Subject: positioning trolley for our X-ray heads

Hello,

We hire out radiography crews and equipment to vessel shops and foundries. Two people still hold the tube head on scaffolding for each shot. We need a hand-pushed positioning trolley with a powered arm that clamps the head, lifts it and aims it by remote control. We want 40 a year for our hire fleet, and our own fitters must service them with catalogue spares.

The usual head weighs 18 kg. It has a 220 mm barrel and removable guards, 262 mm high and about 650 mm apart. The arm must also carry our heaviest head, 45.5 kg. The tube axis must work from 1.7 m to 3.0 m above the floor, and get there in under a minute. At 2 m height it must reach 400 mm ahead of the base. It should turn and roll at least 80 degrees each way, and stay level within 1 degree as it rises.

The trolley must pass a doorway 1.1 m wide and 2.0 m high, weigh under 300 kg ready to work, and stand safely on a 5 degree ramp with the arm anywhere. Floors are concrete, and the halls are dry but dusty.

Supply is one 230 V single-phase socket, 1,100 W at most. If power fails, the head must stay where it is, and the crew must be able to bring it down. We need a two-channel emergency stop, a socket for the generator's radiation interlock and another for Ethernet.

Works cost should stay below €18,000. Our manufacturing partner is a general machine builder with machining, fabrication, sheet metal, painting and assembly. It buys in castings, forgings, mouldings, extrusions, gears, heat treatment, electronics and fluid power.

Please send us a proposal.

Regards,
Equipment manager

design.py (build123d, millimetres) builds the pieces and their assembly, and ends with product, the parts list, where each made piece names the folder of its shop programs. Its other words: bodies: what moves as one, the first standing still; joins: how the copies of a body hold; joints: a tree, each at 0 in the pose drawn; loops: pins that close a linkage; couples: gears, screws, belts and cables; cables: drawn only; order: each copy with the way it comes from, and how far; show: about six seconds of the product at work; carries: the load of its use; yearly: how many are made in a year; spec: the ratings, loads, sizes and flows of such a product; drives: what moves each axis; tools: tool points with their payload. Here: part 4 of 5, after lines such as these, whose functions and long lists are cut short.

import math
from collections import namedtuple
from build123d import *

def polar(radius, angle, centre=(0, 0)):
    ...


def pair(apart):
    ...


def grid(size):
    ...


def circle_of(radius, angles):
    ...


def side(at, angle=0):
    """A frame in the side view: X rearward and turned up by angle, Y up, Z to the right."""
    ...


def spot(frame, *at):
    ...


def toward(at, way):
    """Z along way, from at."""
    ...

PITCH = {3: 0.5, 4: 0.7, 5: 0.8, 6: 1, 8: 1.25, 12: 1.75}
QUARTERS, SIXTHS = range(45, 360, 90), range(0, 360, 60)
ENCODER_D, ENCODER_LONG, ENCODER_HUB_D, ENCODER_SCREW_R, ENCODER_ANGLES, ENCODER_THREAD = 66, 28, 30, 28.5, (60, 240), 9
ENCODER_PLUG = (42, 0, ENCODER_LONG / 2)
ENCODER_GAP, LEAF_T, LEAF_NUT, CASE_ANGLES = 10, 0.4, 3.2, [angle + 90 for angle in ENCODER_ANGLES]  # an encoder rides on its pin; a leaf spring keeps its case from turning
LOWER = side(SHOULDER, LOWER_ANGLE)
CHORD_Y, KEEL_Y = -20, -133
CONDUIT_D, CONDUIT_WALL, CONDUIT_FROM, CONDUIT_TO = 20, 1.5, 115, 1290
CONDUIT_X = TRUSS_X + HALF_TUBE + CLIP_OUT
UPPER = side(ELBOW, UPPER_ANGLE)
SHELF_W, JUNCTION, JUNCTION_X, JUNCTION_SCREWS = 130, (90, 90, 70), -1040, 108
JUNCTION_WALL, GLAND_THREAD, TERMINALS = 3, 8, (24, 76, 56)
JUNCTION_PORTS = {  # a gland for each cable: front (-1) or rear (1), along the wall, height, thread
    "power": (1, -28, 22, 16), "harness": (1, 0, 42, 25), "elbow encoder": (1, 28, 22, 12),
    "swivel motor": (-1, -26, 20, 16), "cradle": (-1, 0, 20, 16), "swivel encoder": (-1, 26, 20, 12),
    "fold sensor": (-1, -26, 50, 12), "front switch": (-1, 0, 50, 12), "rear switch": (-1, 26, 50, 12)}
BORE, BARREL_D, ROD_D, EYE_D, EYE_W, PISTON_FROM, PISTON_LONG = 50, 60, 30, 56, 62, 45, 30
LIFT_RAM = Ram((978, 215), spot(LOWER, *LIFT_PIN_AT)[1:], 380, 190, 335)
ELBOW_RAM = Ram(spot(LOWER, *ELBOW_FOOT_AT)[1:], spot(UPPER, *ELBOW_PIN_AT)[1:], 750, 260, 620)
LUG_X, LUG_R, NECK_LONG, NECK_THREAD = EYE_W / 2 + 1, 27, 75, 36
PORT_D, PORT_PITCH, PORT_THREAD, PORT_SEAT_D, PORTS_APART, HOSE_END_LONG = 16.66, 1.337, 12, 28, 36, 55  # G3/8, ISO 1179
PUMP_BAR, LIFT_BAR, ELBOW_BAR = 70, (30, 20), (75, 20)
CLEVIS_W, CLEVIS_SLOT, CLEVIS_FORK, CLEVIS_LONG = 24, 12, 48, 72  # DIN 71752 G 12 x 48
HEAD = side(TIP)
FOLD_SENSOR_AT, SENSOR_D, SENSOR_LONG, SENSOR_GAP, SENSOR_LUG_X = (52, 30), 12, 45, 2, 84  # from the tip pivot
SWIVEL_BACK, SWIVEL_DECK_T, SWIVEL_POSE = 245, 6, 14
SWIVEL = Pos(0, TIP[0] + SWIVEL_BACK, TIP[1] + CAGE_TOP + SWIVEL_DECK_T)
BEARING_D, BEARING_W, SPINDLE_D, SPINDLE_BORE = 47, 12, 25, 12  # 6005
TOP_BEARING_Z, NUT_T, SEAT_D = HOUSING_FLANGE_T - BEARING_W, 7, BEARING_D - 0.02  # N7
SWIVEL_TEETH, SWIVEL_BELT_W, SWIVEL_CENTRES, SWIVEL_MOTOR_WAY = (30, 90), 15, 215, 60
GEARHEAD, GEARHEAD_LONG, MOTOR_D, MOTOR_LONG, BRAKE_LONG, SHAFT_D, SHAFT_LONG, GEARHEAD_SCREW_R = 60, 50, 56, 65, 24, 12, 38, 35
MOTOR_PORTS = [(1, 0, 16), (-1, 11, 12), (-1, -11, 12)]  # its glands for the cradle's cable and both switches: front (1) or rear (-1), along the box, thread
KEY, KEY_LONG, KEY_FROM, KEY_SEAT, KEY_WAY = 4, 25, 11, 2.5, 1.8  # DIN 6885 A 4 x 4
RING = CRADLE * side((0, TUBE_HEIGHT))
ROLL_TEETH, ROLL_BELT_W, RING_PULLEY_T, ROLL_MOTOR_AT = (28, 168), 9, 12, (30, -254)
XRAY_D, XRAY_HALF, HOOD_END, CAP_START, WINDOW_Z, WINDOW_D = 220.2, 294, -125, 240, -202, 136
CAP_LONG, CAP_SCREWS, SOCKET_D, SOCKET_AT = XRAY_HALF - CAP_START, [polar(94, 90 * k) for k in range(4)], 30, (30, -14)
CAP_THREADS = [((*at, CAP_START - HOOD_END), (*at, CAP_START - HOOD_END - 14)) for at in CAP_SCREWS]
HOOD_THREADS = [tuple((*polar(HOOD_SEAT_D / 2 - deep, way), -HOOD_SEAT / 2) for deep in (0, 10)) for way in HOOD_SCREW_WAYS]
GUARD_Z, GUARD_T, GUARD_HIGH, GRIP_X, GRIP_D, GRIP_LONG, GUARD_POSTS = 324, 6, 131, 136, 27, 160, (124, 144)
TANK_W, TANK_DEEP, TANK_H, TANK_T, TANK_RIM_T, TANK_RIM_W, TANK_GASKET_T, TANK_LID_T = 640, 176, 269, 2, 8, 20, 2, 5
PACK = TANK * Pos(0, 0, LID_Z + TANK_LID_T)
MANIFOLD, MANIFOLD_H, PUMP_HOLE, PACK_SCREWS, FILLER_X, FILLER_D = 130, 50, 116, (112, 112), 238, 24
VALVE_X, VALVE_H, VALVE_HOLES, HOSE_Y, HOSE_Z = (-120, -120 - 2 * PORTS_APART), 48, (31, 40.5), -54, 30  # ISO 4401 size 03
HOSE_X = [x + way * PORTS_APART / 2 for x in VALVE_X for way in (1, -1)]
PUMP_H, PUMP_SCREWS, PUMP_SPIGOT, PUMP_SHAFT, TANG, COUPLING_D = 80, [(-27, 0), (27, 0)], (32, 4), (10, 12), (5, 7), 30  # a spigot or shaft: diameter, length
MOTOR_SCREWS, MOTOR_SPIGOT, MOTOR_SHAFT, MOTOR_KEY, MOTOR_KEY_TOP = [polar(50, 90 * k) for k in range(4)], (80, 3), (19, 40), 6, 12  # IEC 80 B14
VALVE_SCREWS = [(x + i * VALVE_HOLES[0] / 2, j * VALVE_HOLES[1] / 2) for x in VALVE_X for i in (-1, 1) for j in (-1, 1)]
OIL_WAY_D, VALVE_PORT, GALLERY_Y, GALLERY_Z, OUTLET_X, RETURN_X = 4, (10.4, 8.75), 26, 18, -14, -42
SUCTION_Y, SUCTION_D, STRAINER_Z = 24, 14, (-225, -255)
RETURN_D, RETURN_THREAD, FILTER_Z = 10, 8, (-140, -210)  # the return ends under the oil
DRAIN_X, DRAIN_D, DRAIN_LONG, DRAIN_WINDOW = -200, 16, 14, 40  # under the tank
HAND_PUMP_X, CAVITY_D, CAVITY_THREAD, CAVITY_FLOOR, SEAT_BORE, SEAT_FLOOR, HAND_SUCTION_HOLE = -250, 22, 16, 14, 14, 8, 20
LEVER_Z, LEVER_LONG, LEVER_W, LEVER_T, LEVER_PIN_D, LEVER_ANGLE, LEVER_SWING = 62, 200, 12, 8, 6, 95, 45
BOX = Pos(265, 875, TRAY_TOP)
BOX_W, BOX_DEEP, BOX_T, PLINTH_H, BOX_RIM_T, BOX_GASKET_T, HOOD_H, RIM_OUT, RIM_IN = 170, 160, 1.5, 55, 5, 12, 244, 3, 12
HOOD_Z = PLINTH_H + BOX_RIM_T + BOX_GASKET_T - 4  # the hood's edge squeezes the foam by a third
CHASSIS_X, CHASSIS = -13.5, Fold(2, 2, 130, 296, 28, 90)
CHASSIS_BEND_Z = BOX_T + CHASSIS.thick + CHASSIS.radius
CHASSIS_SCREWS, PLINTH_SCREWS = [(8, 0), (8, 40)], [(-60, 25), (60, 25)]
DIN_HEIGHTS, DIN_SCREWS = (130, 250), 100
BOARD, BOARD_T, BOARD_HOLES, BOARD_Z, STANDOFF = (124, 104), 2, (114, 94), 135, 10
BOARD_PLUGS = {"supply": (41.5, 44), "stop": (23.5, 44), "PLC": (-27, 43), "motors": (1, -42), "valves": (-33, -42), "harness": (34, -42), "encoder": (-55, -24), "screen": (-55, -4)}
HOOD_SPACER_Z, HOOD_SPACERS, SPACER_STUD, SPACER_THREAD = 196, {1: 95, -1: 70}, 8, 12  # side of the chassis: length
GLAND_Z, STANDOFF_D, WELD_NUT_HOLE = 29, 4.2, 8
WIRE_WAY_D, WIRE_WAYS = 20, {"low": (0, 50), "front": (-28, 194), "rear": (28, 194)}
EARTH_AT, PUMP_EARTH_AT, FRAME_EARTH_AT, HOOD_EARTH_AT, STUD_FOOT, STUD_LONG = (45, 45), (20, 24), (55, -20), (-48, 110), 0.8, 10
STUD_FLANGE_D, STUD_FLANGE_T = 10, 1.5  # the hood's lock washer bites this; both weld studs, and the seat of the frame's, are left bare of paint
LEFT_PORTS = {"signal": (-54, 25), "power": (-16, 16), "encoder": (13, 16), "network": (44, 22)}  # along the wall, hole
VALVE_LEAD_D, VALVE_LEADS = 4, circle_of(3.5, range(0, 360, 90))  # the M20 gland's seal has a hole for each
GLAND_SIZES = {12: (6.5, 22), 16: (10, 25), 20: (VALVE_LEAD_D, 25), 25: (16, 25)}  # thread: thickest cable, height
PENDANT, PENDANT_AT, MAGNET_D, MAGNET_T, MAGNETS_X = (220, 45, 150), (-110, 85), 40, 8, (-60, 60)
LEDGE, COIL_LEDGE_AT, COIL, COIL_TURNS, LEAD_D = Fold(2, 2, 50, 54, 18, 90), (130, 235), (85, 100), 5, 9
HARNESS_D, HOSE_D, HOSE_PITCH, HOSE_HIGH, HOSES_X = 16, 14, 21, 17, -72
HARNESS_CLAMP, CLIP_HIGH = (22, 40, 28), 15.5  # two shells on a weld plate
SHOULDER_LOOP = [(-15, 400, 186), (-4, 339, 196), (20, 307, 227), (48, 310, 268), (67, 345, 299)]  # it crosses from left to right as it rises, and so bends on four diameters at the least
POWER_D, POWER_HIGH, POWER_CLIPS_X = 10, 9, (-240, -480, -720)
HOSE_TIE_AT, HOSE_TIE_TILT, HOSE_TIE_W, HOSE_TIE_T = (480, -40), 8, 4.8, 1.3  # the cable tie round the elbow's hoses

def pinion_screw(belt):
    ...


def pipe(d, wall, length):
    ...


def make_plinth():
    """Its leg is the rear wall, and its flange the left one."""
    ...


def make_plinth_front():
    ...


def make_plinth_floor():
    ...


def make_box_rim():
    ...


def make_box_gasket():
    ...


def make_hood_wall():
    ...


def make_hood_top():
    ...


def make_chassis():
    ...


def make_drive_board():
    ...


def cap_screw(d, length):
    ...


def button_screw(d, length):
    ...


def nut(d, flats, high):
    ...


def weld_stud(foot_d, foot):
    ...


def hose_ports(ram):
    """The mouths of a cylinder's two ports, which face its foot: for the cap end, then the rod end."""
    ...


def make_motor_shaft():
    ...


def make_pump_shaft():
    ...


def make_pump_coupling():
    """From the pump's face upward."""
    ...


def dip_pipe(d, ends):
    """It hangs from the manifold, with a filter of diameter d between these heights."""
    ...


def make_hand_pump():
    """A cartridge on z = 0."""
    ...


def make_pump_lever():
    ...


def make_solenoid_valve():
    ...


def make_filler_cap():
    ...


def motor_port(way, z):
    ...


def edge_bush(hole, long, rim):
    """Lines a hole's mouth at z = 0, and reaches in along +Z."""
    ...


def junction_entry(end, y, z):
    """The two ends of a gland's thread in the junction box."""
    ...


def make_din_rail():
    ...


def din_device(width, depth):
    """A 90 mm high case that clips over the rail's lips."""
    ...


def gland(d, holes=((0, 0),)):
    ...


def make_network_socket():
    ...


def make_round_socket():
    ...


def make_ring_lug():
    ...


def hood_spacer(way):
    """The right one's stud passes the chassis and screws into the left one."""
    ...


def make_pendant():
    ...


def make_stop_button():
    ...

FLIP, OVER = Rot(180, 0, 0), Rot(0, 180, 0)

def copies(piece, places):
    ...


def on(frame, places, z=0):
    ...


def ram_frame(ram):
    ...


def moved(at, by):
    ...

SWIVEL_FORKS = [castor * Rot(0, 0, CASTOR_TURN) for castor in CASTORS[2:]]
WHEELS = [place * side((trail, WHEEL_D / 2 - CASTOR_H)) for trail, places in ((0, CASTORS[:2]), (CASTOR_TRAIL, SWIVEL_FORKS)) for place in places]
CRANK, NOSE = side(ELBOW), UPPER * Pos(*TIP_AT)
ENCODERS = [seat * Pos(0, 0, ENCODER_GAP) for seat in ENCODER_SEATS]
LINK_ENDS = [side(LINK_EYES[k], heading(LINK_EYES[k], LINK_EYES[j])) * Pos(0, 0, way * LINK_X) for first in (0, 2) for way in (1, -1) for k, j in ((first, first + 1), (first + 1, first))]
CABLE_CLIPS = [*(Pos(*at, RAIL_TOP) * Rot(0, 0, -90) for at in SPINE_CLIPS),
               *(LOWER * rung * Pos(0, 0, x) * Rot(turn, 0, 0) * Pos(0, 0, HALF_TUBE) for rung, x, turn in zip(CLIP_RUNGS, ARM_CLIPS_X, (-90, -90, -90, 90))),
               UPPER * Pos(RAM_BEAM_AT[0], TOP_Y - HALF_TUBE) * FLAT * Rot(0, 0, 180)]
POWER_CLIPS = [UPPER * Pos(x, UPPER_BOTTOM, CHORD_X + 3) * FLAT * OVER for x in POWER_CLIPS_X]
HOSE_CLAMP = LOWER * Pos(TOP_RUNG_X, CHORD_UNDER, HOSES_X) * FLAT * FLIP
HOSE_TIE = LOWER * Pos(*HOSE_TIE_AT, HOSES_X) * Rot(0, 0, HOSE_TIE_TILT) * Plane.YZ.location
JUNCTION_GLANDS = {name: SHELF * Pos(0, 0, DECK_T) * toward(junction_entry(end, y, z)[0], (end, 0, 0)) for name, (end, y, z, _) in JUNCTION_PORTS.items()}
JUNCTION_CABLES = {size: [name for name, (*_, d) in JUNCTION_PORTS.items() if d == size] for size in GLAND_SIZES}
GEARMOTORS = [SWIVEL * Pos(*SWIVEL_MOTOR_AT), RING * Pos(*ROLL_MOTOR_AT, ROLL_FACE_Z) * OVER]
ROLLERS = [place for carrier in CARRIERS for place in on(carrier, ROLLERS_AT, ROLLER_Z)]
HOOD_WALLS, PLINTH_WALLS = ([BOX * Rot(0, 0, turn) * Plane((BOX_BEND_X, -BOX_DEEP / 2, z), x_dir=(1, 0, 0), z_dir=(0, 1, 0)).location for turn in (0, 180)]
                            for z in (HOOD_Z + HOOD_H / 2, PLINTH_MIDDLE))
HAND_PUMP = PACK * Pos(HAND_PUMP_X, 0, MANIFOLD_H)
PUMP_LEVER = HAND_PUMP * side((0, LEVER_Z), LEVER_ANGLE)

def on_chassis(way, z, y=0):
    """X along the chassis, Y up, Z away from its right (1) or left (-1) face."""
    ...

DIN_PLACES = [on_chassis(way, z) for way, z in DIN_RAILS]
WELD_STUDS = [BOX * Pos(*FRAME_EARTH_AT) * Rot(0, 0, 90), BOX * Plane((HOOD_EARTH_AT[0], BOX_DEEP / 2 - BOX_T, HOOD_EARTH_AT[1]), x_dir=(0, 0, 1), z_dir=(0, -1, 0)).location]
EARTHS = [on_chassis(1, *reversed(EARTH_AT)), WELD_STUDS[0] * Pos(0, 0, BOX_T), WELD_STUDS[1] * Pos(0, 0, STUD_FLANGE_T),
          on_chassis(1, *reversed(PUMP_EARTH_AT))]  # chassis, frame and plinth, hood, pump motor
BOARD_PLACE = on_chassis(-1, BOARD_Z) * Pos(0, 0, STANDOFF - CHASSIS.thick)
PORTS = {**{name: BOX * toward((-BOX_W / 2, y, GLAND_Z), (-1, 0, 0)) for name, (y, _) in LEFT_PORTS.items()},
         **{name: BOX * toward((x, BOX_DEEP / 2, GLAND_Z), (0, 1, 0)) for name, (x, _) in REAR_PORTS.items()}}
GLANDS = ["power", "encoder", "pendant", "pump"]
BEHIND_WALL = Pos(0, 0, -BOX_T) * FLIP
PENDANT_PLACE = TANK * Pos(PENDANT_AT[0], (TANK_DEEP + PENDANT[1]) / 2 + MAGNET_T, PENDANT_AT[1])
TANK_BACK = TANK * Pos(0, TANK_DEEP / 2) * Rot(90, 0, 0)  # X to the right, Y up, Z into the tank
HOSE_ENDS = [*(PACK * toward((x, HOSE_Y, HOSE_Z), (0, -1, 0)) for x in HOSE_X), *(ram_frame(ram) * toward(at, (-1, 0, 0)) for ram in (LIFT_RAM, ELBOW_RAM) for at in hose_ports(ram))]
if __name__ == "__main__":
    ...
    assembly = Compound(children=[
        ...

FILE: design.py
        HAND_PUMP * make_hand_pump(),  # Hand pump-1
        PUMP_LEVER * make_pump_lever(),  # Pump lever-1
        PACK * Pos(HAND_PUMP_X, 0, -TANK_LID_T) * dip_pipe(30, STRAINER_Z),  # Suction pipe-1
        *copies(make_solenoid_valve(), [PACK * Pos(x, 0, MANIFOLD_H) for x in VALVE_X]),  # Solenoid valve
        *copies(cap_screw(5, 55), on(PACK, VALVE_SCREWS, MANIFOLD_H + VALVE_H)),  # Valve screw
        PACK * Pos(0, 0, MANIFOLD_H) * FLIP * make_motor_shaft(),  # Motor shaft-1
        PACK * Pos(0, 0, -TANK_LID_T) * make_pump_coupling(),  # Pump coupling-1
        PACK * Pos(0, 0, -TANK_LID_T) * make_pump_shaft(),  # Pump shaft-1
        *copies(cap_screw(8, 90), [place * FLIP for place in on(PACK, PUMP_SCREWS, -TANK_LID_T - PUMP_H)]),  # Pump screw
        *copies(cap_screw(6, 65), [place * FLIP for place in on(PACK, MOTOR_SCREWS, -TANK_LID_T)]),  # Motor screw
        *copies(cap_screw(6, 16), [place * FLIP for place in on(PACK, grid(PACK_SCREWS), -TANK_LID_T)]),  # Pack screw
        PACK * Pos(FILLER_X, 0) * make_filler_cap(),  # Filler cap-1
        PENDANT_PLACE * make_pendant(),  # Pendant-1
        *copies(pipe(MAGNET_D, 0, MAGNET_T), [PENDANT_PLACE * toward((x, -PENDANT[1] / 2, PENDANT[2] / 2), (0, -1, 0)) for x in MAGNETS_X]),  # Pendant magnet
        PENDANT_PLACE * Pos(70, 0, PENDANT[2]) * make_stop_button(),  # Stop button-1

        BOX * make_plinth_floor(),  # Plinth floor-1
        PLINTH_WALLS[0] * make_plinth_front(),  # Plinth front-1
        PLINTH_WALLS[1] * make_plinth(),  # Plinth-1
        BOX * Pos(0, 0, PLINTH_H) * make_box_rim(),  # Box rim-1
        BOX * Pos(0, 0, PLINTH_H + BOX_RIM_T) * make_box_gasket(),  # Box gasket-1
        *copies(make_hood_wall(), HOOD_WALLS),  # Hood wall
        BOX * Pos(0, 0, HOOD_Z + HOOD_H) * make_hood_top(),  # Hood top-1
        BOX * Plane((CHASSIS_X, 0, CHASSIS_BEND_Z), x_dir=(0, 0, -1), z_dir=(1, 0, 0)).location * make_chassis(),  # Chassis-1
        *copies(button_screw(6, 12), [*on(BOX, PLINTH_SCREWS, BOX_T), *on(BOX, CHASSIS_SCREWS, BOX_T + CHASSIS.thick)]),  # Box screw
        *copies(cap_screw(4, 12), [place * Pos(0, 0, -CHASSIS.thick) * FLIP for place in EARTHS[::3]]),  # Earth stud
        WELD_STUDS[0] * weld_stud(5.5, STUD_FOOT),  # Weld stud-1
        WELD_STUDS[1] * weld_stud(STUD_FLANGE_D, STUD_FLANGE_T),  # Flanged stud-1
        *copies(pipe(8, 1.85, 0.8), EARTHS),  # Earth lock washer
        *copies(make_ring_lug(), [place * Pos(0, 0, 0.8) for place in EARTHS]),  # Earth lug
        *copies(nut(4, 7, 3.2), [place * Pos(0, 0, 1.6) for place in EARTHS]),  # Earth nut
        *copies(edge_bush(WIRE_WAY_D, 4, 1.5), [on_chassis(1, z, y) * FLIP for y, z in WIRE_WAYS.values()]),  # Chassis bush
        *copies(make_din_rail(), DIN_PLACES),  # Top-hat rail
        *copies(button_screw(4, 8), [on_chassis(1, z, y) * Pos(0, 0, 1) for z in DIN_HEIGHTS for _, y in pair(DIN_SCREWS)]),  # Rail screw
        *copies(nut(4, 7, 3.2), [on_chassis(-1, z, y) * Pos(0, 0, rail) for rail, z in enumerate(DIN_HEIGHTS) for _, y in pair(DIN_SCREWS)]),  # Rail nut
        DIN_PLACES[0] * Pos(46, 0) * din_device(35, 76),  # Breaker-1
        *copies(din_device(44, 84), [DIN_PLACES[0] * Pos(x, 0) for x in (-41, 5)]),  # Contactor
        DIN_PLACES[1] * Pos(-13, 0) * din_device(100, 82),  # PLC-1
        DIN_PLACES[1] * Pos(51, 0) * din_device(22.5, 88),  # Safety relay-1
        DIN_PLACES[2] * din_device(105, 60),  # Power supply-1
        *copies(pipe(STANDOFF_D, 0.6, STANDOFF), on(BOARD_PLACE, grid(BOARD_HOLES), -STANDOFF)),  # Standoff
        BOARD_PLACE * make_drive_board(),  # Drive board-1
        *copies(cap_screw(3, 8), on(BOARD_PLACE, grid(BOARD_HOLES), BOARD_T)),  # Board screw
        on_chassis(1, HOOD_SPACER_Z) * hood_spacer(1),  # Long hood spacer-1
        on_chassis(-1, HOOD_SPACER_Z) * hood_spacer(-1),  # Short hood spacer-1
        *copies(button_screw(5, 10), [on_chassis(way, HOOD_SPACER_Z) * Pos(0, 0, long + BOX_T) for way, long in HOOD_SPACERS.items()]),  # Hood screw
        *copies(gland(16), [*(PORTS[name] for name in GLANDS), *(JUNCTION_GLANDS[name] for name in JUNCTION_CABLES[16])]),  # Gland
        *copies(gland(12), [JUNCTION_GLANDS[name] for name in JUNCTION_CABLES[12]]),  # Small gland
        PORTS["valves"] * gland(20, VALVE_LEADS),  # Valve gland-1
        PORTS["valves"] * BEHIND_WALL * nut(20, 24, 5),  # Valve gland nut-1
        PORTS["interlock"] * make_round_socket(),  # Interlock socket-1
        PORTS["mains"] * make_round_socket(),  # Mains inlet-1
        *copies(nut(16, 19, 5), [PORTS[name] * BEHIND_WALL for name in (*GLANDS, "interlock", "mains")]),  # Gland nut
        *copies(gland(25), [PORTS["signal"], JUNCTION_GLANDS["harness"]]),  # Harness gland
        PORTS["signal"] * BEHIND_WALL * nut(25, 30, 5),  # Harness gland nut-1
        PORTS["network"] * make_network_socket(),  # Network socket-1
        PORTS["network"] * BEHIND_WALL * nut(22, 27, 5),  # Network socket nut-1
    ])


# ---- The product
S235, S355, DC01, C45, CRMO = "mild steel S235", "structural steel S355", "steel DC01", "steel C45", "alloy steel 42CrMo4"
ALUMINIUM, BRONZE = "aluminium 6061-T6", "phosphor bronze"
NAVY, ORANGE, BLACK, BLUE = "#14212e paint", "#dc780c paint", "#1b1b1d paint", "#0f5068 paint"
ZINC, DARK, ANODISED = "zinc steel", "#202022 plastic", "#242426 anodised"


def made(material, finish, *names):
    return {name: {"folder": name.lower().replace(" ", "_"), "material": material, "finish": finish} for name in names}


def bought(name, finish=None, grams=None, material=None, **more):
    return {"bought": name, **{key: value for key, value in (("finish", finish), ("grams", grams), ("material", material)) if value}, **more}


def thread(male, d, a, b, pitch=None, **more):
    return {"male": male, "d": d, "pitch": pitch or PITCH[d], "from": list(a), "to": list(b), **more}


def port_thread(at, way):
    return thread(False, PORT_D, at, Vector(at) + Vector(way) * (PORT_THREAD + 2), PORT_PITCH)


def some(name, *numbers):
    return [f"{name}-{k}" for k in numbers]


def span(name, first, last):
    return some(name, *range(first, last + 1))


def one(*names):
    return [f"{name}-1" for name in names]


def two(*names):
    return [f"{name}-{k}" for name in names for k in (1, 2)]


def each(firsts, seconds):
    return [(a, b) for a in firsts for b in seconds]


def sides(first, second):
    return list(zip(two(first), two(second)))


FIXED_CASTOR = "fixed castor 100 mm with brake, nylon wheel, plate 100x85, 125 high, 200 kg rolling and 320 kg standing"
BRAKED_CASTOR = "swivel castor 100 mm with brake, nylon wheel, plate 100x85, 125 high, 125 kg"
LIFT_CYLINDER, ELBOW_CYLINDER = (f"double-acting hydraulic cylinder 50/30 x {ram.stroke}, 200 bar, spherical eyes, with a piped double pilot-operated check valve 4.5:1, throttles, "
                                 f"and cross-port reliefs set to {cap} bar on the cap side and {back} on the rod side" for ram, (cap, back) in ((LIFT_RAM, LIFT_BAR), (ELBOW_RAM, ELBOW_BAR)))
LEVER_PUMP = "cartridge hand pump M22x1.5, 4 cc a stroke, 200 bar, with inlet and outlet checks and a 200 mm lever"
PUMP_MOTOR, GEAR_PUMP = "single-phase motor IEC 80 B14, 230 V 750 W, 1400 rpm, with thermal cut-out and earth terminal", "gear pump 1.2 cc/rev with suction strainer"
SWIVEL_DRIVE = "geared DC motor 24 V 40 W, 500:1, 10 N m, 15 peak, with spring brake"
ROLL_DRIVE = "geared DC motor 24 V 40 W, 360:1, 10 N m, 15 peak, with spring brake, multi-turn absolute optical encoder and a terminal box with three glands"
ENCODER = "hollow-shaft absolute optical encoder, 20 mm bore with clamp ring, 24 V, RS-485"
TUBE_HEAD, GUARD, TOUCH_PENDANT = "portable X-ray tube head 200 kV", "guard ring with grips for the tube head", "touch pendant 7 inch 24 V with two-channel emergency stop and three-position enabling switch in series, release key and 12-core lead"
NECK = (-NECK_LONG, 0, 0), (NECK_THREAD - NECK_LONG, 0, 0)
GEARHEAD_THREADS = [thread(False, 5, (*at, 0), (*at, -12)) for at in circle_of(GEARHEAD_SCREW_R, QUARTERS)]


def guard_threads(length):
    return [thread(False, 6, (*at, length + GUARD_Z - XRAY_HALF), (*at, length + 14)) for at in grid(GUARD_POSTS)]


def spacer_thread(way):
    return thread(False, 5, (0, 0, HOOD_SPACERS[way]), (0, 0, HOOD_SPACERS[way] - SPACER_THREAD))


def pinion_thread(width):
    return [thread(False, 4, (13, 0, pinion_screw(width)), (SHAFT_D / 2 + KEY_WAY, 0, pinion_screw(width)))]


PIECES = {
    **made(S235, NAVY, "Front beam", "Pivot beam", "Rear beam", "Side rail", "Box bearer", "Ram bearer", "Spine", "Cable rail", "Front cap", "Rear cap", "Base deck",
           "Rest plate", "Tray", "Castor pad", "Foot pad", "Anchor lug", "Base lug", "Push rail", "Rail post"),
    **made(S355, ORANGE, "Foot", "Foot bar", "Pivot block", "Lower chord", "Lower keel", "Heel brace", "Neck brace", "Upright", "Rung", "Ram rung", "Bracket rib", "Apron", "Gusset", "Web", "Ram bracket", "Ram bridge",
           "Conduit clip", "Right side", "Left side", "Upper chord", "Upper keel", "Nose chord", "Upper rung", "End cap", "Nose rung", "Ram beam", "Arm lug", "Pivot boss", "Encoder boss",
           "Shelf", "Stop pad", "Sensor lug", "Crank plate", "Stop horn", "Crank boss", "Crank tube", "Crank spacer", "Lower link", "Upper link", "Link stud", "Left link stud", "Head post", "Head brow", "Head stay", "Cage post",
           "Cage rail", "Head lug", "Swivel deck", "Stop pin", "Spindle housing"),
    **made(DC01, ORANGE, "Head panel", "Cage side", "Cable hook"),
    "Cradle hook": made(DC01, BLACK, "Cable hook")["Cable hook"],
    **made(DC01, BLACK, "Ledge"),
    **made(S235, "#e6a06e paint", "Conduit"),
    **made(S235, BLACK, "Swivel motor plate", "Cradle base", "Stop dog", "Cradle leg", "Cradle ring", "Roll stop", "Roll dog", "Roll motor plate", "Tie bar", "Tank floor", "Tank wall", "Tank rim", "Tank lid"),
    **made(BRONZE, "bronze", "Pivot bush", "Link bush"),
    **made(C45, ORANGE, "Main pin", "Tip pin"),
    **made(CRMO, ZINC, "Link pin", "Crank pin"),
    **made(CRMO, "blackened steel", "Ram pin"),
    **made(C45, "blackened steel", "Spindle"),
    **made(S355, "blackened steel", "Bearing spacer"),
    **made(S235, ZINC, "Pin washer", "Roller spacer"),
    **made(ALUMINIUM, ANODISED, "Carrier", "Plain carrier", "Carrier tie", "Ring pulley", "Clamp saddle", "Clamp strap"),
    **made("acetal (POM)", DARK, "Runner"),
    **made("rubber NBR", "black rubber", "Clamp liner", "Tank gasket"),
    **made(DC01, BLUE, "Plinth", "Plinth front", "Plinth floor", "Hood wall", "Hood top"),
    **made(S235, BLUE, "Box rim"),
    **made("foam", "#a8402c rubber", "Box gasket"),
    **made("galvanised steel DX51D", ZINC, "Chassis"),
    **made("FR4", "green plastic", "Drive board"),

    "Fixed castor": bought(FIXED_CASTOR, NAVY, 560, "steel"), "Front wheel": bought(FIXED_CASTOR, "#e4e0cc plastic", 220, "PA6"),
    "Castor top": bought(BRAKED_CASTOR, NAVY, 320, "steel"), "Swivel fork": bought(BRAKED_CASTOR, NAVY, 450, "steel"), "Rear wheel": bought(BRAKED_CASTOR, "#e4e0cc plastic", 220, "PA6"),
    "Lift barrel": bought(LIFT_CYLINDER, BLACK, 5100, "steel", threads=[port_thread(at, (1, 0, 0)) for at in hose_ports(LIFT_RAM)]), "Lift rod": bought(LIFT_CYLINDER, "chrome", 2900, "steel"),
    "Elbow barrel": bought(ELBOW_CYLINDER, ORANGE, 6900, "steel", threads=[port_thread(at, (1, 0, 0)) for at in hose_ports(ELBOW_RAM)]),
    "Elbow rod": bought(ELBOW_CYLINDER, "chrome", 3700, "steel", threads=[thread(True, ROD_D, *NECK, 2)]),
    "Elbow rod eye": bought("screw-on rod eye M30x2 with spherical bearing, bore 25", ORANGE, 1250, "steel", threads=[thread(False, ROD_D, *NECK, 2)]),
    "Pump manifold": bought(f"power pack manifold, 200 bar, with O-rings, check valve, relief set to {PUMP_BAR} bar, two NG6 stations and a hand pump's cavity", BLACK, 3750, "aluminium",
                            threads=[*(thread(False, 6, (*at, 0), (*at, 14)) for at in grid(PACK_SCREWS)), *(thread(False, 8, (*at, -TANK_LID_T), (*at, 12)) for at in PUMP_SCREWS),
                                     *(thread(False, 5, (*at, MANIFOLD_H), (*at, MANIFOLD_H - 12)) for at in VALVE_SCREWS), *(port_thread((x, HOSE_Y, HOSE_Z), (0, 1, 0)) for x in HOSE_X),
                                     *(thread(False, RETURN_D, *((*at, z - TANK_LID_T) for z in (0, RETURN_THREAD + 2)), 1) for at in ((RETURN_X, -GALLERY_Y), (HAND_PUMP_X, 0))),
                                     thread(False, CAVITY_D, *((HAND_PUMP_X, 0, MANIFOLD_H - deep) for deep in (0, CAVITY_THREAD + 3)), 1.5)]),
    "Hand pump": bought(LEVER_PUMP, BLACK, 420, "steel", threads=[thread(True, CAVITY_D, (0, 0, 0), (0, 0, -CAVITY_THREAD), 1.5)]), "Pump lever": bought(LEVER_PUMP, BLACK, 170, "steel"),
    "Suction pipe": bought("suction pipe M10x1 with strainer", ZINC, 110, "steel", threads=[thread(True, RETURN_D, (0, 0, 0), (0, 0, RETURN_THREAD), 1)]),
    "Hose end": bought("crimped hose end DN6 with swivel nut, G3/8 adapter and bonded seal, 225 bar", ZINC, 110, "steel", threads=[thread(True, PORT_D, (0, 0, 0), (0, 0, -PORT_THREAD), PORT_PITCH)]),
    "Return filter": bought("in-tank return filter 25 um with bypass, on a pipe M10x1", ZINC, 180, "steel", threads=[thread(True, RETURN_D, (0, 0, 0), (0, 0, RETURN_THREAD), 1)]),
    "Drain socket": bought("weld-on socket M16x1.5", BLACK, 36, "steel", threads=[thread(False, DRAIN_D, (0, 0, 0), (0, 0, DRAIN_LONG), 1.5)]),
    "Drain plug": bought("drain plug M16x1.5 with hexagon socket and NBR seal", ZINC, 27, "steel", threads=[thread(True, DRAIN_D, (0, 0, 0), (0, 0, -12), 1.5)]),
    "Pump motor": bought(PUMP_MOTOR, BLACK, 10400, "aluminium", threads=[thread(False, 6, (*at, 0), (*at, 14)) for at in MOTOR_SCREWS]),
    "Gear pump": bought(GEAR_PUMP, "aluminium", 1150, "aluminium"), "Pump coupling": bought("pump coupling, bore 19 with keyway, socket for a 5 mm tang", "steel", 165, "steel"),
    "Motor shaft": bought(PUMP_MOTOR, "steel", 180, "steel"), "Pump shaft": bought(GEAR_PUMP, "steel", 40, "steel"),
    "Solenoid valve": bought("4/3 solenoid valve NG6, 24 V 18 W, with spring-return override buttons; centred, P is shut and A and B drain", BLACK, 1900, "steel"),
    "Filler cap": bought("filler breather M24x1.5 with dipstick", "#3c3c3e paint", 120, "steel", threads=[thread(True, FILLER_D, (0, 0, 0), (0, 0, -12), 1.5)]),
    "Encoder": bought(ENCODER, DARK, 220, "aluminium"), "Encoder hub": bought(ENCODER, "blackened steel", 70, "steel"),
    "Stator coupling": bought("stator coupling for a hollow-shaft encoder, takes 0.5 mm of end float and 0.3 of run-out", "stainless steel", 6, "spring steel", flexible=True,
                              threads=[thread(False, 4, (*at, ENCODER_GAP), (*at, ENCODER_GAP - LEAF_NUT)) for at in circle_of(ENCODER_SCREW_R, CASE_ANGLES)]),
    "Shim pack": bought("shim rings DIN 988 25x35, 2 and 0.3 thick", "steel", 8, "steel"),
    "Fold sensor": bought("inductive safety sensor M12x1, 24 V, two outputs that open when steel is within 4 mm", "chrome", 35, "brass", threads=[thread(True, SENSOR_D, (0, 0, SENSOR_LONG), (0, 0, 0), 1)]),
    "Sensor nut": bought("lock nut M12x1", "chrome", 4, "brass", threads=[thread(False, SENSOR_D, (0, 0, 0), (0, 0, 4), 1)]),
    "Swivel gearhead": bought(SWIVEL_DRIVE, BLACK, 700, "aluminium", threads=GEARHEAD_THREADS), "Swivel motor": bought(SWIVEL_DRIVE, BLACK, 800, "steel"),
    "Swivel brake": bought(SWIVEL_DRIVE, BLACK, 250, "steel"), "Swivel shaft": bought(SWIVEL_DRIVE, "steel", 60, "steel"),
    "Roll gearhead": bought(ROLL_DRIVE, "aluminium", 700, "aluminium", threads=GEARHEAD_THREADS), "Roll motor": bought(ROLL_DRIVE, BLACK, 870, "steel"),
    "Roll brake and encoder": bought(ROLL_DRIVE, "#3c3c3e plastic", 300, "steel"), "Roll shaft": bought(ROLL_DRIVE, "steel", 60, "steel"),
    "Swivel pinion": bought("timing pulley HTD 30-5M-15, bore 12 with keyway", "blackened steel", 260, "steel", threads=pinion_thread(SWIVEL_BELT_W)),
    "Roll pinion": bought("timing pulley HTD 28-5M-09, bore 12 with keyway", "blackened steel", 170, "steel", threads=pinion_thread(ROLL_BELT_W)),
    "Key": bought("parallel key DIN 6885 A 4x4x25", "steel", 3, "steel"), "Flag": bought("steel spacer 10 x 5.3 x 10", ZINC, 4, "steel"),
    "Swivel pulley": bought("timing pulley HTD 90-5M-15, flange fixing", ANODISED, 620, "aluminium"),
    "Swivel belt": bought("timing belt HTD 740-5M-15, polyurethane with steel cords", "black rubber", 52, "TPU", flexible=True),
    "Roll belt": bought("timing belt HTD 1050-5M-09, polyurethane with steel cords", "black rubber", 44, "TPU", flexible=True),
    "Spindle bearing outer": bought("BEARING 6005"), "Spindle bearing inner": bought("BEARING 6005"), "Roller outer": bought("BEARING 608"), "Roller inner": bought("BEARING 608"),
    "Spindle nut": bought("self-locking shaft nut KM5, M25x1.5", "steel", 25, "steel", threads=[thread(False, SPINDLE_D, (0, 0, 0), (0, 0, NUT_T), 1.5)]),
    "Swivel switch": bought("inductive limit switch M8x1, 24 V, senses at 2 mm", "chrome", 15, "brass", threads=[thread(True, 8, (0, 0, 30), (0, 0, 0), 1)]),
    "Switch nut": bought("lock nut M8x1", "chrome", 3, "brass", threads=[thread(False, 8, (0, 0, 0), (0, 0, 4), 1)]),
    "Roll switch": bought("inductive limit switch with angled head, 24 V, senses at 4 mm", "aluminium", 60, "aluminium"),
    "Junction box": bought("junction box IP65 with terminals and threaded entries: one M25, three M16, five M12", DARK, 280, "ABS",
                           threads=[thread(False, d, *junction_entry(*at), 1.5) for *at, d in JUNCTION_PORTS.values()]),
    "Conduit bush": bought("conduit end bush 20", "grey plastic", 3, "PA6"), "Cable clip": bought("two-shell cable clamp for 16 mm, with weld plate", BLACK, 50, "steel"),
    "Spindle bush": bought("push-in cable bush 12", "grey plastic", 0.7, "PA6"), "Chassis bush": bought("push-in cable bush 20", "grey plastic", 0.7, "PA6"),
    "Power clip": bought("self-adhesive cable clip 10", "#dc780c plastic", 2, "PA6"),
    "Hose clamp": bought("twin hose clamp DIN 3015-3 for 14 mm, with weld plate", BLACK, 90, "steel"),
    "Hose tie": bought("cable tie 200 x 4.8 on a self-adhesive stand-off mount", "white plastic", 4, "PA6"),
    "Clevis": bought("clevis DIN 71752 G 12x48", ORANGE, 170, "steel", threads=[thread(False, 12, (CLEVIS_LONG, 0, 0), (CLEVIS_FORK, 0, 0))]),
    "Left clevis": bought("clevis DIN 71752 G 12x48, left-hand thread", ORANGE, 170, "steel", threads=[thread(False, 12, (CLEVIS_LONG, 0, 0), (CLEVIS_FORK, 0, 0), left=True)]),
    "Left link nut": bought("thin nut M12, left-hand thread", ZINC, 8, "steel", threads=[thread(False, 12, (0, 0, 0), (0, 0, 6), left=True)]),
    "Grease nipple": bought("grease nipple DIN 71412 A M6", ZINC, 3, "steel", threads=[thread(True, 6, (0, 0, 0), (0, 0, -5.5))]),
    "Thumb screw": bought("knurled thumb screw M5x30 with a 40 mm shoulder", "chrome", 39, "stainless steel", threads=[thread(True, 5, (0, 0, 0), (0, 0, -30))]),

    "Tube barrel": bought(TUBE_HEAD, "#6f9a1c paint", 10500, "aluminium", threads=[*(thread(False, 6, *ends) for ends in CAP_THREADS), *(thread(False, 5, *ends) for ends in HOOD_THREADS)]),

    "Anode hood": bought(TUBE_HEAD, BLACK, 4200, "aluminium", threads=guard_threads(XRAY_HALF + HOOD_END)), "Beam window": bought(TUBE_HEAD, "#ece6e2 plastic", 100, "ABS"),
    "Tube cap": bought(TUBE_HEAD, BLACK, 1800, "aluminium", threads=[*guard_threads(CAP_LONG), thread(False, SOCKET_D, (*SOCKET_AT, CAP_LONG), (*SOCKET_AT, CAP_LONG - 12), 1.5)]),
    "Tube fittings": bought(TUBE_HEAD, "aluminium", 200, "aluminium", threads=[thread(True, SOCKET_D, (*SOCKET_AT, 0), (*SOCKET_AT, -10), 1.5)]),
    "Guard": bought(GUARD, BLACK, 420, "aluminium"), "Grip": bought(GUARD, "#9a3420 plastic", 80, "PVC"),

    "Pendant": bought(TOUCH_PENDANT, "#505356 plastic", 950, "ABS"), "Stop button": bought(TOUCH_PENDANT, "#c0281e plastic", 50, "ABS"),
    "Pendant magnet": bought("neodymium pot magnet 40 x 8, self-adhesive", ZINC, 75, "neodymium magnet"),
    "Breaker": bought("two-pole circuit breaker C10 with 30 mA residual-current trip, 230 V", "light grey plastic", 220, "PA6"), "Contactor": bought("contactor 230 V 12 A, coil 24 V 3 W", "light grey plastic", 320, "PA6"),
    "PLC": bought("compact PLC 24 V 5 W with RJ45, USB and RS-485", "dark grey plastic", 380, "ABS"), "Safety relay": bought("two-channel safety relay 24 V 2 W", "yellow plastic", 180, "PA6"),
    "Power supply": bought("rail power supply 230 V to 24 V 150 W", "dark grey plastic", 320, "ABS"), "Top-hat rail": bought("top-hat rail EN 60715 35x7.5, 128 long", ZINC, 42, "steel"),
    "Earth lock washer": bought("serrated lock washer DIN 6798 A 4.3", ZINC, 0.2, "spring steel"),
    "Earth lug": bought("crimp ring lug M4, 1.5 mm2", "tin", 1, "copper"),
    "Weld nut": bought("hexagon weld nut DIN 929 M6", NAVY, 3, "steel", threads=[thread(False, 6, (0, 0, -0.8), (0, 0, 5))]),
    "Weld stud": bought("weld stud ISO 13918 PT M4x10", "copper", 1, "steel", threads=[thread(True, 4, (0, 0, STUD_LONG), (0, 0, STUD_FOOT))]),
    "Flanged stud": bought("earthing weld stud M4x10 with a 10 mm flange", "copper", 2, "steel", threads=[thread(True, 4, (0, 0, STUD_LONG), (0, 0, STUD_FLANGE_T))]),
    "Long hood spacer": bought("hexagon spacer M5x95, male and female", ZINC, 40, "steel", threads=[thread(True, 5, (0, 0, 0), (0, 0, -SPACER_STUD)), spacer_thread(1)]),
    "Short hood spacer": bought("hexagon spacer M5x70, female", ZINC, 27, "steel", threads=[thread(False, 5, (0, 0, 0), (0, 0, SPACER_THREAD)), spacer_thread(-1)]),
    "Gland": bought("GLAND M16", DARK), "Small gland": bought("GLAND M12", DARK),
    **{name: bought(kind, DARK, grams, "PA6", threads=[thread(True, d, (0, 0, 0), (0, 0, -GLAND_THREAD), 1.5)])
       for name, kind, d, grams in (("Harness gland", "cable gland M25x1.5", 25, 20), ("Valve gland", "cable gland M20x1.5 with a seal for four 4 mm leads", 20, 12))},
    **{name: bought(kind, "chrome", 20, "brass", threads=[thread(True, 16, (0, 0, 0), (0, 0, -12), 1.5)])
       for name, kind in (("Interlock socket", "panel socket M12, A-coded, 24 V"), ("Mains inlet", "panel inlet M12, S-coded, 230 V 12 A with earth"))},
    "Network socket": bought("panel socket RJ45, M22x1.5", DARK, 20, "PA6", threads=[thread(True, 22, (0, 0, 0), (0, 0, -24), 1.5)]),
    **{name: bought(f"gland lock nut M{d}x1.5", "chrome", 6, "brass", threads=[thread(False, d, (0, 0, 0), (0, 0, 5), 1.5)])
       for name, d in (("Gland nut", 16), ("Valve gland nut", 20), ("Harness gland nut", 25), ("Network socket nut", 22))},

    **{name: bought(size) for name, size in {
        "Castor bolt": "ISO4017 M8x12", "Foot screw": "ISO4762 M8x80", "Foot washer": "ISO7089 M8", "Foot dowel": "ISO2338 8x16", "Pin screw": "ISO4026 M8x10", "Encoder screw": "ISO4762 M4x35", "Conduit screw": "ISO4026 M4x6",
        "Coupling screw": "ISO7380 M4x8", "Dog screw": "ISO4762 M5x14", "Washer screw": "ISO4762 M8x16", "Junction screw": "ISO4762 M5x14", "Junction nut": "ISO7040 M5", "Link nut": "ISO4035 M12", "E-clip": "DIN6799 10", "Housing screw": "ISO10642 M5x12",
        "Motor plate screw": "ISO7380 M6x12", "Gearhead screw": "ISO7380 M5x12", "Pinion screw": "ISO4026 M4x6", "Flange screw": "ISO4762 M6x25",
        "Tie screw": "ISO4762 M8x20", "Roller screw": "ISO7380 M8x20", "Roll switch screw": "ISO4762 M4x40", "Flag screw": "ISO4762 M5x20", "Pulley screw": "ISO10642 M5x20",
        "Long saddle screw": "ISO4762 M5x75", "Saddle screw": "ISO4762 M5x65", "Guard screw": "ISO7380 M6x16", "Cap screw": "ISO4762 M6x65", "Anode hood screw": "ISO7380 M5x12",
        "Tank screw": "ISO4762 M6x12", "Lid screw": "ISO7380 M6x16",
        "Pack screw": "ISO4762 M6x16", "Valve screw": "ISO4762 M5x55", "Pump screw": "ISO4762 M8x90", "Motor screw": "ISO4762 M6x65", "Earth stud": "ISO4762 M4x12", "Earth nut": "ISO4032 M4",
        "Box screw": "ISO7380 M6x12", "Rail screw": "ISO7380 M4x8", "Rail nut": "ISO4032 M4", "Standoff": "STANDOFF M3x10", "Board screw": "ISO4762 M3x8"}.items()},
    "Hood screw": bought("ISO7380 M5x10", BLUE),
}

# Screws without a lock nut go in with medium thread locker; those through the tank's lid and rim with thread sealant.

# ---- Weldments: (piece, the pieces it is welded to)
BASE_SEAMS = [*each(two("Side rail"), one("Pivot beam", "Rear beam", "Box bearer", "Ram bearer", "Tray", "Push rail")), *each(one("Spine", "Cable rail"), one("Pivot beam", "Box bearer")),
              *each([*two("Front cap"), "Base deck-1"], one("Front beam", "Pivot beam")), *each([*two("Rear cap"), *some("Castor pad", 3, 4)], one("Rear beam")),
              *each(two("Castor pad"), one("Front beam")), *each(["Rest plate-1", *two("Foot pad")], one("Base deck")), *each(two("Anchor lug"), one("Pivot beam")),
              *each([*two("Base lug"), "Tray-1"], one("Ram bearer")), one("Box bearer", "Tray"), *sides("Rail post", "Side rail"), *each(two("Rail post"), one("Push rail")),
              *each([*span("Weld nut", 1, 8), "Weld stud-1"], one("Tray")), *each(two("Cable clip"), one("Spine"))]
FOOT_SEAMS = each(two("Foot"), one("Foot bar"))
LOWER_SEAMS = [*sides("Heel brace", "Lower chord"), *sides("Neck brace", "Lower chord"), *sides("Heel brace", "Lower keel"), *sides("Neck brace", "Lower keel"),
               *each(span("Upright", 1, 4), one("Lower chord", "Lower keel")), *each(span("Upright", 5, 8), ["Lower chord-2", "Lower keel-2"]),
               *zip(span("Pivot block", 1, 4), 2 * two("Lower chord")), *each(one("Rung"), two("Heel brace")), *each(["Rung-2", "Apron-1"], two("Lower chord")),
               *each([*two("Ram rung"), *some("Rung", 3, 4)], two("Lower keel")), *each(one("Gusset"), one("Lower chord", "Lower keel")), *each(two("Ram bracket"), [*two("Ram rung"), "Ram bridge-1"]),
               *each(two("Bracket rib"), one("Ram bracket", "Lower keel")), *each(some("Bracket rib", 3, 4), ["Ram bracket-2", "Lower keel-2"]), *zip(two("Cable hook"), some("Upright", 6, 8)),
               *each(span("Conduit clip", 1, 3), one("Lower chord")), ("Hose clamp-1", "Rung-2"), *each(one("Web"), ["Ram rung-2", "Rung-3"]),
               *zip(span("Cable clip", 3, 6), ["Rung-1", "Ram rung-2", *some("Rung", 3, 4)])]
UPPER_SEAMS = [*each(one("Upper chord", "Upper keel", "Nose chord", "Pivot boss", "Nose rung", "Ram beam") + ["Pivot boss-2"], one("Right side")),
               *each(["Upper chord-2", "Upper keel-2", "Nose chord-2", "Encoder boss-1", "Pivot boss-3", "Nose rung-1", "Ram beam-1"], one("Left side")),
               *sides("Nose chord", "Upper keel"), *each(span("Upper rung", 1, 3), two("Upper chord")), *each(some("Upper rung", 4, 5), [*two("Upper keel"), "Shelf-1"]),
               *each([*two("Arm lug", "Stop pad"), "Cable clip-7"], one("Ram beam")), *zip(span("End cap", 1, 8), two("Upper chord", "Upper chord", "Upper keel", "Nose chord")),
               one("Sensor lug", "Nose rung"), *each(span("Cable hook", 3, 5), one("Left side"))]
CRANK_SEAMS = [*sides("Stop horn", "Crank boss"), *sides("Crank plate", "Crank boss"), *each(two("Crank boss"), one("Crank tube"))]
LINK_TUBES = two("Lower link", "Upper link")
LINK_SEAMS = [(tube, f"{stud}-{k}") for k, tube in enumerate(LINK_TUBES, 1) for stud in ("Link stud", "Left link stud")]
LINK_FITTINGS = [("Link stud", "Left link stud"), ("Link nut", "Left link nut"), ("Clevis", "Left clevis")]
HEAD_SEAMS = [*zip(some("Pivot block", 5, 6), two("Head post")), *sides("Head brow", "Head post"), *sides("Head stay", "Head post"),
              *zip(some("Cage post", 1, 3), two("Head brow")), *zip(some("Cage post", 2, 4), two("Head stay")), *zip(span("Cage post", 1, 4), some("Cage rail", 1, 1, 2, 2)),
              *each(["Rung-5", "Head panel-1"], two("Head post")), *each(some("Rung", 6, 8), some("Cage post", 1, 3)), *each(some("Rung", 7, 9), some("Cage post", 2, 4)),
              *each(two("Head lug"), ["Rung-5"]), *each(one("Cage side"), two("Cage post")), *each(two("Cage rail", "Stop pin"), one("Swivel deck")),
              *zip(span("End cap", 9, 12), span("Cage post", 1, 4)), ("Cable hook-6", "Cage post-4")]
CRADLE_SEAMS = [*each([*span("Cradle leg", 1, 4), *one("Stop dog", "Roll motor plate")], one("Cradle base")), *zip(span("Cradle leg", 1, 4), some("Cradle ring", 1, 1, 2, 2)),
                *each(two("Roll stop"), one("Cradle ring")), ("Cradle hook-1", "Cradle ring-2")]
TANK_SEAMS = [two("Tank wall"), *each(two("Tank wall"), one("Tank floor", "Tank rim")), one("Drain socket", "Tank floor"), *each(span("Ledge", 1, 3), ["Tank wall-2"])]
BOX_SEAMS = [one("Plinth", "Plinth front"), *each(one("Plinth", "Plinth front"), one("Plinth floor", "Box rim")),
             two("Hood wall"), *each(two("Hood wall"), one("Hood top")), ("Flanged stud-1", "Hood wall-2")]


def members(seams):
    return sorted({name for pair in seams for name in pair})


def link_body(k, pins):
    return [LINK_TUBES[k], *(f"{name}-{k + 1}" for names in LINK_FITTINGS for name in names), *some("Link pin", *pins), *some("E-clip", *pins)]


def cylinder_pin(k):
    return [f"{name}-{k}" for name in ("Ram pin", "Pin washer", "Washer screw")]


TUBE_PARTS = [*one("Tube barrel", "Anode hood", "Beam window", "Tube cap", "Tube fittings"), *span("Cap screw", 1, 4), *span("Anode hood screw", 1, 3)]
JUNCTION_FITTINGS = dict(zip([*span("Gland", 5, 7), *span("Small gland", 1, 5), "Harness gland-2"], (name for size in (16, 12, 25) for name in JUNCTION_CABLES[size])))
LINKS = ["right lower link", "left lower link", "right upper link", "left upper link"]
BODIES = {
    "base": ["Front beam-1"],
    "lower arm": [*members(LOWER_SEAMS), *two("Main pin", "Encoder hub"), *span("Pin screw", 1, 4), "Conduit-1", *span("Conduit screw", 1, 3), *two("Conduit bush"), "Hose tie-1",
                  *cylinder_pin(2), *cylinder_pin(3), *some("Shim pack", 1, 2, 3, 4, 7, 8)],
    "upper arm": [*members(UPPER_SEAMS), *span("Pivot bush", 3, 6), *span("Grease nipple", 3, 6), "Encoder-2", *some("Encoder screw", 3, 4), "Junction box-1", *two("Junction screw"),
                  *two("Junction nut"), *JUNCTION_FITTINGS, *span("Power clip", 1, 3), *cylinder_pin(4), "Stator coupling-2", *some("Coupling screw", 3, 4), "Fold sensor-1", *two("Sensor nut")],
    "crank": [*members(CRANK_SEAMS), *some("Pivot bush", 7, 8), "Grease nipple-7", *span("Link bush", 3, 6), *one("Crank pin", "Crank spacer"), *some("E-clip", 7, 8)],
    **{name: link_body(k, pins) for k, (name, pins) in enumerate(zip(LINKS, ((1, 3), (2, 4), (5,), (6,))))},
    "lift barrel": ["Lift barrel-1", *some("Hose end", 5, 6)], "lift rod": ["Lift rod-1"], "elbow barrel": ["Elbow barrel-1", *some("Hose end", 7, 8)], "elbow rod": one("Elbow rod", "Elbow rod eye"),
    "head": [*members(HEAD_SEAMS), *some("Pin screw", 5, 6), *some("Link bush", 7, 8), *span("Housing screw", 1, 4), *span("Gearhead screw", 1, 4), "Encoder-3", *some("Encoder screw", 5, 6),
             *one("Tip pin", "Spindle housing", "Swivel belt", "Swivel motor plate", "Swivel gearhead", "Swivel motor", "Swivel brake"),
             *two("Spindle bearing outer", "Swivel switch"), *span("Motor plate screw", 1, 3), *span("Switch nut", 1, 4), *some("Shim pack", 5, 6), "Stator coupling-3", *some("Coupling screw", 5, 6)],
    "swivel pinion": one("Swivel shaft", "Key", "Swivel pinion", "Pinion screw"),
    "cradle": [*members(CRADLE_SEAMS), *one("Spindle", "Bearing spacer", "Spindle nut", "Swivel pulley", "Roll gearhead", "Roll motor", "Roll brake and encoder", "Roll belt"), "Encoder hub-3",
               *two("Spindle bearing inner", "Spindle bush", "Roll switch"), *span("Tie bar", 1, 3), *span("Roll switch screw", 1, 4), *span("Gearhead screw", 5, 8),
               *(copy for name in ("Flange screw", "Tie screw", "Roller inner", "Roller spacer", "Roller screw") for copy in span(name, 1, 6))],
    "roll pinion": [*one("Roll shaft", "Roll pinion"), "Key-2", "Pinion screw-2"],
    "carrier": [*TUBE_PARTS, *one("Carrier", "Plain carrier", "Ring pulley", "Roll dog"), *two("Flag", "Flag screw", "Dog screw", "Clamp saddle", "Clamp strap", "Guard"), *span("Guard screw", 1, 8),
                *(copy for name in ("Pulley screw", "Carrier tie", "Runner", "Long saddle screw", "Saddle screw") for copy in span(name, 1, 3)),
                *(copy for name in ("Clamp liner", "Thumb screw", "Grip") for copy in span(name, 1, 4))],
    "pump": one("Motor shaft", "Pump coupling", "Pump shaft"), "pump lever": one("Pump lever"),
    **{f"roller {k}": [f"Roller outer-{k}"] for k in range(1, 7)},
    **{f"castor {k}": [f"Swivel fork-{k}"] for k in (1, 2)},
    **{f"wheel {k}": [copy] for k, copy in enumerate(two("Front wheel", "Rear wheel"), 1)},
}

RAIL_GEAR = ["Breaker-1", *two("Contactor"), *one("PLC", "Safety relay", "Power supply")]
JOINS = [
    *([*pair, "weld"] for seams in (BASE_SEAMS, FOOT_SEAMS, LOWER_SEAMS, UPPER_SEAMS, CRANK_SEAMS, LINK_SEAMS, HEAD_SEAMS, CRADLE_SEAMS, TANK_SEAMS, BOX_SEAMS) for pair in seams),  # MIG; TIG on sheet; nuts and studs by resistance and stud welder
    *([*pair, "press"] for pair in (*zip(span("Pivot bush", 1, 8), [*two("Foot"), *one("Pivot boss", "Encoder boss"), *some("Pivot boss", 2, 3), *two("Crank boss")]),
                                    *zip(span("Link bush", 1, 8), two("Anchor lug", "Crank plate", "Crank plate", "Head lug")),
                                    *each(two("Spindle bearing outer"), one("Spindle housing")), *each(two("Spindle bearing inner"), one("Spindle")), *each(span("Standoff", 1, 4), one("Chassis")),
                                    *sides("Foot dowel", "Foot pad"), one("Beam window", "Anode hood"), *each(two("Conduit bush"), one("Conduit")),
                                    *each(two("Spindle bush"), one("Spindle")), *each(span("Chassis bush", 1, 3), one("Chassis")))),
    *([*pair, "clamp"] for pair in (*zip(span("Encoder hub", 1, 3), [*two("Main pin"), "Spindle-1"]), *each(span("Clamp liner", 1, 4), one("Tube barrel")))),
    *([*pair, "glue"] for pair in (*zip(span("Clamp liner", 1, 4), ["Clamp saddle-1", "Clamp strap-1", "Clamp saddle-2", "Clamp strap-2"]), one("Box gasket", "Box rim"),
                                   *each(two("Pendant magnet"), one("Pendant")), *each(span("Power clip", 1, 3), one("Upper keel")), ("Hose tie-1", "Ram bracket-2"))),
    *([*pair, "snap"] for pair in zip(RAIL_GEAR, some("Top-hat rail", 1, 1, 1, 2, 2, 3))),
    *([*pair, "magnet"] for pair in each(two("Pendant magnet"), ["Tank wall-2"])),
]


# ---- Joints
def aim(frame, *way):
    """A direction of a frame, in the product's."""
    return tuple(Vector(spot(frame, *way)) - frame.position)


def hinge(name, on_body, frame, moves=None, **more):
    return {"name": name, "type": "hinge", "on": on_body, "moves": moves or name, "at": spot(frame, 0, 0, 0), "axis": aim(frame, 0, 0, 1), **more}


def piston(name, ram):
    out = math.dist(ram.foot, ram.head) - ram.closed
    return {"name": f"{name} rod", "type": "slide", "on": f"{name} barrel", "moves": f"{name} rod", "at": (0, *ram.head), "axis": aim(ram_frame(ram), 1, 0, 0), "range": [-out, ram.stroke - out]}


def loop(first, second, frame):
    return {"between": [first, second], "at": spot(frame, 0, 0, 0), "axis": aim(frame, 0, 0, 1)}


# The tube rises to 3.3 m and swivels 90 degrees each way. The arms' ranges are their cylinders' strokes
# The controller also keeps elbow less shoulder between -25 and 69; at -28 the fold sensor cuts the pump, and at -30 the upper arm lands on the crank's horns.
# Each range here is its own
JOINTS = [
    hinge("shoulder", "base", LOWER, "lower arm", range=[-3, 25]),
    hinge("elbow", "lower arm", UPPER * FLIP, "upper arm", range=[-20, 69]),
    hinge("level", "upper arm", HEAD, "head"),
    hinge("swivel", "head", SWIVEL, "cradle", range=[-90 - SWIVEL_POSE, 90 - SWIVEL_POSE]),
    hinge("roll", "cradle", RING, "carrier", range=[-90, 90]),
    hinge("crank", "lower arm", CRANK),
    *(hinge(name, body, end) for name, body, end in zip(LINKS, ("base", "base", "crank", "crank"), LINK_ENDS[::2])),
    hinge("lift barrel", "base", side(LIFT_RAM.foot)), piston("lift", LIFT_RAM),
    hinge("elbow barrel", "lower arm", side(ELBOW_RAM.foot)), piston("elbow", ELBOW_RAM),
    hinge("swivel pinion", "head", GEARMOTORS[0]), hinge("roll pinion", "cradle", GEARMOTORS[1] * OVER), hinge("pump", "base", PACK),
    hinge("pump lever", "base", PUMP_LEVER, range=[-LEVER_SWING, 0], holds_by="hand"),
    *(hinge(f"roller {k}", "cradle", place) for k, place in enumerate(ROLLERS, 1)),
    *(hinge(f"castor {k}", "base", place) for k, place in enumerate(SWIVEL_FORKS, 1)),
    *(hinge(f"wheel {k}", body, place) for k, (body, place) in enumerate(zip(("base", "base", "castor 1", "castor 2"), WHEELS), 1)),
]
LOOPS = [*(loop(name, body, end) for name, body, end in zip(LINKS, ("crank", "crank", "head", "head"), LINK_ENDS[1::2])),
         loop("lift rod", "lower arm", side(LIFT_RAM.head)), loop("elbow rod", "upper arm", side(ELBOW_RAM.head))]
COUPLES = [{"follows": "swivel pinion", "drive": "swivel", "between": one("Swivel pinion", "Swivel pulley"), "belt": "Swivel belt-1"},
           {"follows": "roll pinion", "drive": "roll", "between": one("Roll pinion", "Ring pulley"), "belt": "Roll belt-1"},
           *({"follows": f"roller {k}", "drive": "roll", "between": [f"Roller outer-{k}", "Carrier-1" if k < 4 else "Plain carrier-1"], "friction": True} for k in (2, 3, 5, 6))]
DRIVES = [  # the cylinders pushing on their shortest levers, just under their reliefs and at them, with 1.7 litres a minute; the geared motors through their belts, at their current limits
    {"joint": "shoulder", "by": one("Lift barrel", "Lift rod"), "rated": 1650, "peak": 1720, "speed": 2.2, "brake": True},
    {"joint": "elbow", "by": one("Elbow barrel", "Elbow rod"), "rated": 1700, "peak": 1730, "speed": 4.7, "brake": True},
    {"joint": "swivel", "by": one("Swivel gearhead", "Swivel shaft"), "rated": 28, "peak": 42, "speed": 12, "brake": True},
    {"joint": "roll", "by": one("Roll gearhead", "Roll shaft"), "rated": 25, "peak": 40, "speed": 8, "brake": True},
]


# ---- Cables and hoses
def run(body, frame, *points):
    """Places on a body, in one of its frames; three more numbers give the direction there."""
    return [[body, spot(frame, *at[:3]), *([aim(frame, *at[3:])] if at[3:] else [])] for at in points]


def cable(d, *runs, finish="black rubber"):
    return {"d": d, "finish": finish, "through": [place for part in runs for place in part]}


def port(name, at=(0, 0)):
    return run("base", PORTS[name], *((*at, z, 0, 0, 1) for z in (-10, 27)))


def base_run(*points):
    return run("base", Pos(), *points)


def box_run(*points):
    return run("base", BOX, *points)


def board_plug(name, way, along=0):
    """A lead at one of the drive board's plugs, running up (1) or down (-1)."""
    x, y = BOARD_PLUGS[name]
    return run("base", BOARD_PLACE, (x + along, y, BOARD_T + 9, 0, way, 0))


def clip(body, k):
    """Straight through a clamp."""
    return run(body, CABLE_CLIPS[k], *((x, 0, CLIP_HIGH, 1, 0, 0) for _, x in pair(HARNESS_CLAMP[0])))


def junction(name):
    """Between the terminals and the mouth of its own gland; cables run forward."""
    end, _, _, d = JUNCTION_PORTS[name]
    return run("upper arm", JUNCTION_GLANDS[name], *((0, 0, z, 0, 0, -end) for z in (GLAND_SIZES[d][1], (TERMINALS[0] - JUNCTION[0]) / 2)[::end]))


def to_roll_motor(k):
    way, z, d = MOTOR_PORTS[k]
    return run("cradle", GEARMOTORS[1] * Pos(0, 0, -GEARHEAD_LONG) * motor_port(way, z), *((0, 0, out, 0, 0, -1) for out in (GLAND_SIZES[d][1], 0)))


def to_head(name, z):
    """From the junction box in a bight under the tip pivot, and up behind the head's panel."""
    return [*junction(name), *run("upper arm", UPPER, (-1215, 76, z), (-1320, 84, z)), *run("head", HEAD, (44, 30, z), (46, 125, z), (110, 186, z), (152, 194, z))]


def hose_end(body, k, way):
    """A hose as it leaves (1) or enters (-1) its ferrule."""
    return run(body, HOSE_ENDS[k], (0, 0, HOSE_END_LONG, 0, 0, way))


def to_relay(x, y, z):
    """Through the chassis' low way and up behind the switchgear to the safety relay's input terminals."""
    return [*wire_way("low", y, z, 1), *box_run((x - 8, 14, 56), (x, 44, 70), (x, 66, 79), (x, 73, 104), (x, 71, 175), (x, 57, HIGH_ROW[0], 0, 0, 1))]


def coil():
    """The pendant's lead, hung in turns on its ledge."""
    (x, top), steps = moved(COIL_LEDGE_AT, (0, LEAD_D)), 8 * COIL_TURNS + 2
    return run("base", TANK_BACK, *((x + COIL[0] * polar(1, -45 * k)[0], top + COIL[1] * (polar(1, -45 * k)[1] - 1), -LEAD_D * (0.6 + k / 8)) for k in range(steps + 1)))


def jumper(d, x, a, b, z, way):
    """A loop between two terminals on the top (1) or underside (-1) of the switchgear."""
    return cable(d, box_run((x, a, z, 0, 0, way), (x, (a + b) / 2, z + way * 14), (x, b, z, 0, 0, -way)), finish=WIRE)


def wire_way(name, y, z, way):
    return box_run((CHASSIS_X + 1, *moved(WIRE_WAYS[name], (y, z)), way, 0, 0))


def earth_lug(k, way):
    return run("base", EARTHS[k], (16, 0, 3.2, way, 0, 0))


ORANGE_SHEATH, WIRE, EARTH_WIRE = "#dc780c rubber", "grey plastic", "green plastic"
LOW_ROW, HIGH_ROW = ((z - 45, z + 45) for z in DIN_HEIGHTS)  # underside and top of the switchgear
HOSES = [  # DN6, wire braid, bent to 75 at the least; the lift cylinder's two hang in a bight to the left, behind the elbow's
    *(cable(HOSE_D, hose_end("base", k, 1), base_run(*bight), run("lift barrel", ram_frame(LIFT_RAM), *before), hose_end("lift barrel", 4 + k, -1))
      for k, bight, before in ((0, ((-129, 929, 470), (-178, 909, 412), (-178, 922, 324)), ((90, -12, -127), (125, 15, -71))),
                               (1, ((-166, 930, 479), (-212, 897, 417), (-206, 898, 340)), ((107, -22, -149), (132, -12, -78))))),
    *(cable(HOSE_D, hose_end("base", k, 1), base_run((HOSE_X[k], 890, 485), (HOSE_X[k], 805, 395), (HOSE_X[k] + 10, 735, 245), (HOSES_X + y - 30, 600, 190)),
            run("lower arm", LOWER, (228, -128, HOSES_X + y - 8), (270, -72, HOSES_X + y)), run("lower arm", HOSE_CLAMP, (0, y, HOSE_HIGH, 1, 0, 0)), run("lower arm", HOSE_TIE, (0, y, HOSE_TIE_W / 2, 0, 0, 1)),
            run("elbow barrel", ram_frame(ELBOW_RAM), *before), hose_end("elbow barrel", 4 + k, -1))
      for k, y, before in ((2, HOSE_PITCH / 2, ((200, 42, -66), (360, 24, -58))), (3, -HOSE_PITCH / 2, ((200, 30, -86), (360, -6, -68))))),
]
POWER_WAY = [*base_run((105, 826, 186), (165, 700, 162), (205, 400, 160), (200, 305, 185)), *run("lower arm", LOWER, (CONDUIT_FROM - 6, CHORD_Y, CONDUIT_X, 1, 0, 0))]
ARM_CABLES = [
    cable(POWER_D, board_plug("motors", -1), port("power"), POWER_WAY, run("lower arm", LOWER, (CONDUIT_TO + 5, CHORD_Y, CONDUIT_X, 1, 0, 0)),
          run("upper arm", UPPER, (48, -18, 192), (46, 40, 196), (-10, 52, 192), (-100, 4, 184)), *(run("upper arm", place, (0, 0, POWER_HIGH, 1, 0, 0)) for place in POWER_CLIPS),
          run("upper arm", UPPER, (-800, -6, 135), (-870, 20, 85)), junction("power"), finish=ORANGE_SHEATH),
    cable(13, port("power")[1:], POWER_WAY, finish=DARK),  # its guard sleeve on the base
    cable(HARNESS_D, box_run((-45, LEFT_PORTS["signal"][0], GLAND_Z, -1, 0, 0)), port("signal"), base_run((56, 788, 203)), clip("base", 0),
          clip("base", 1), base_run(*SHOULDER_LOOP), clip("lower arm", 2),  # service loop at the shoulder
          run("lower arm", LOWER, (290, -102, 70)), clip("lower arm", 3), clip("lower arm", 4), run("lower arm", LOWER, (1060, -106, 104), (1155, -142, 60)), clip("lower arm", 5),
          run("lower arm", LOWER, (1400, -118, -10)), run("upper arm", UPPER, (20, 104, -25)), clip("upper arm", 6),  # and round the elbow
          run("upper arm", UPPER, (-335, 106, 0), (-460, 28, 0), (-830, 28, 0)), junction("harness")),
    cable(6, board_plug("encoder", -1), box_run((-42, 36, 62)), port("encoder"), base_run((70, 872, 186), (-16, 780, 182), (-20, 690, 179), (-30, 600, 179), (-48, 500, 179), (-100, 395, 180), (-190, 345, 185)),
          run("base", ENCODERS[0], (*ENCODER_PLUG, -1, 0, 0))),
    cable(6, run("upper arm", ENCODERS[1], (*ENCODER_PLUG, 1, 0, 0)), run("upper arm", UPPER, (-160, 40, -181), (-270, 52, -188), (-320, 56, -150), (-430, 28, -60), (-860, 30, -35)), junction("elbow encoder")),
]
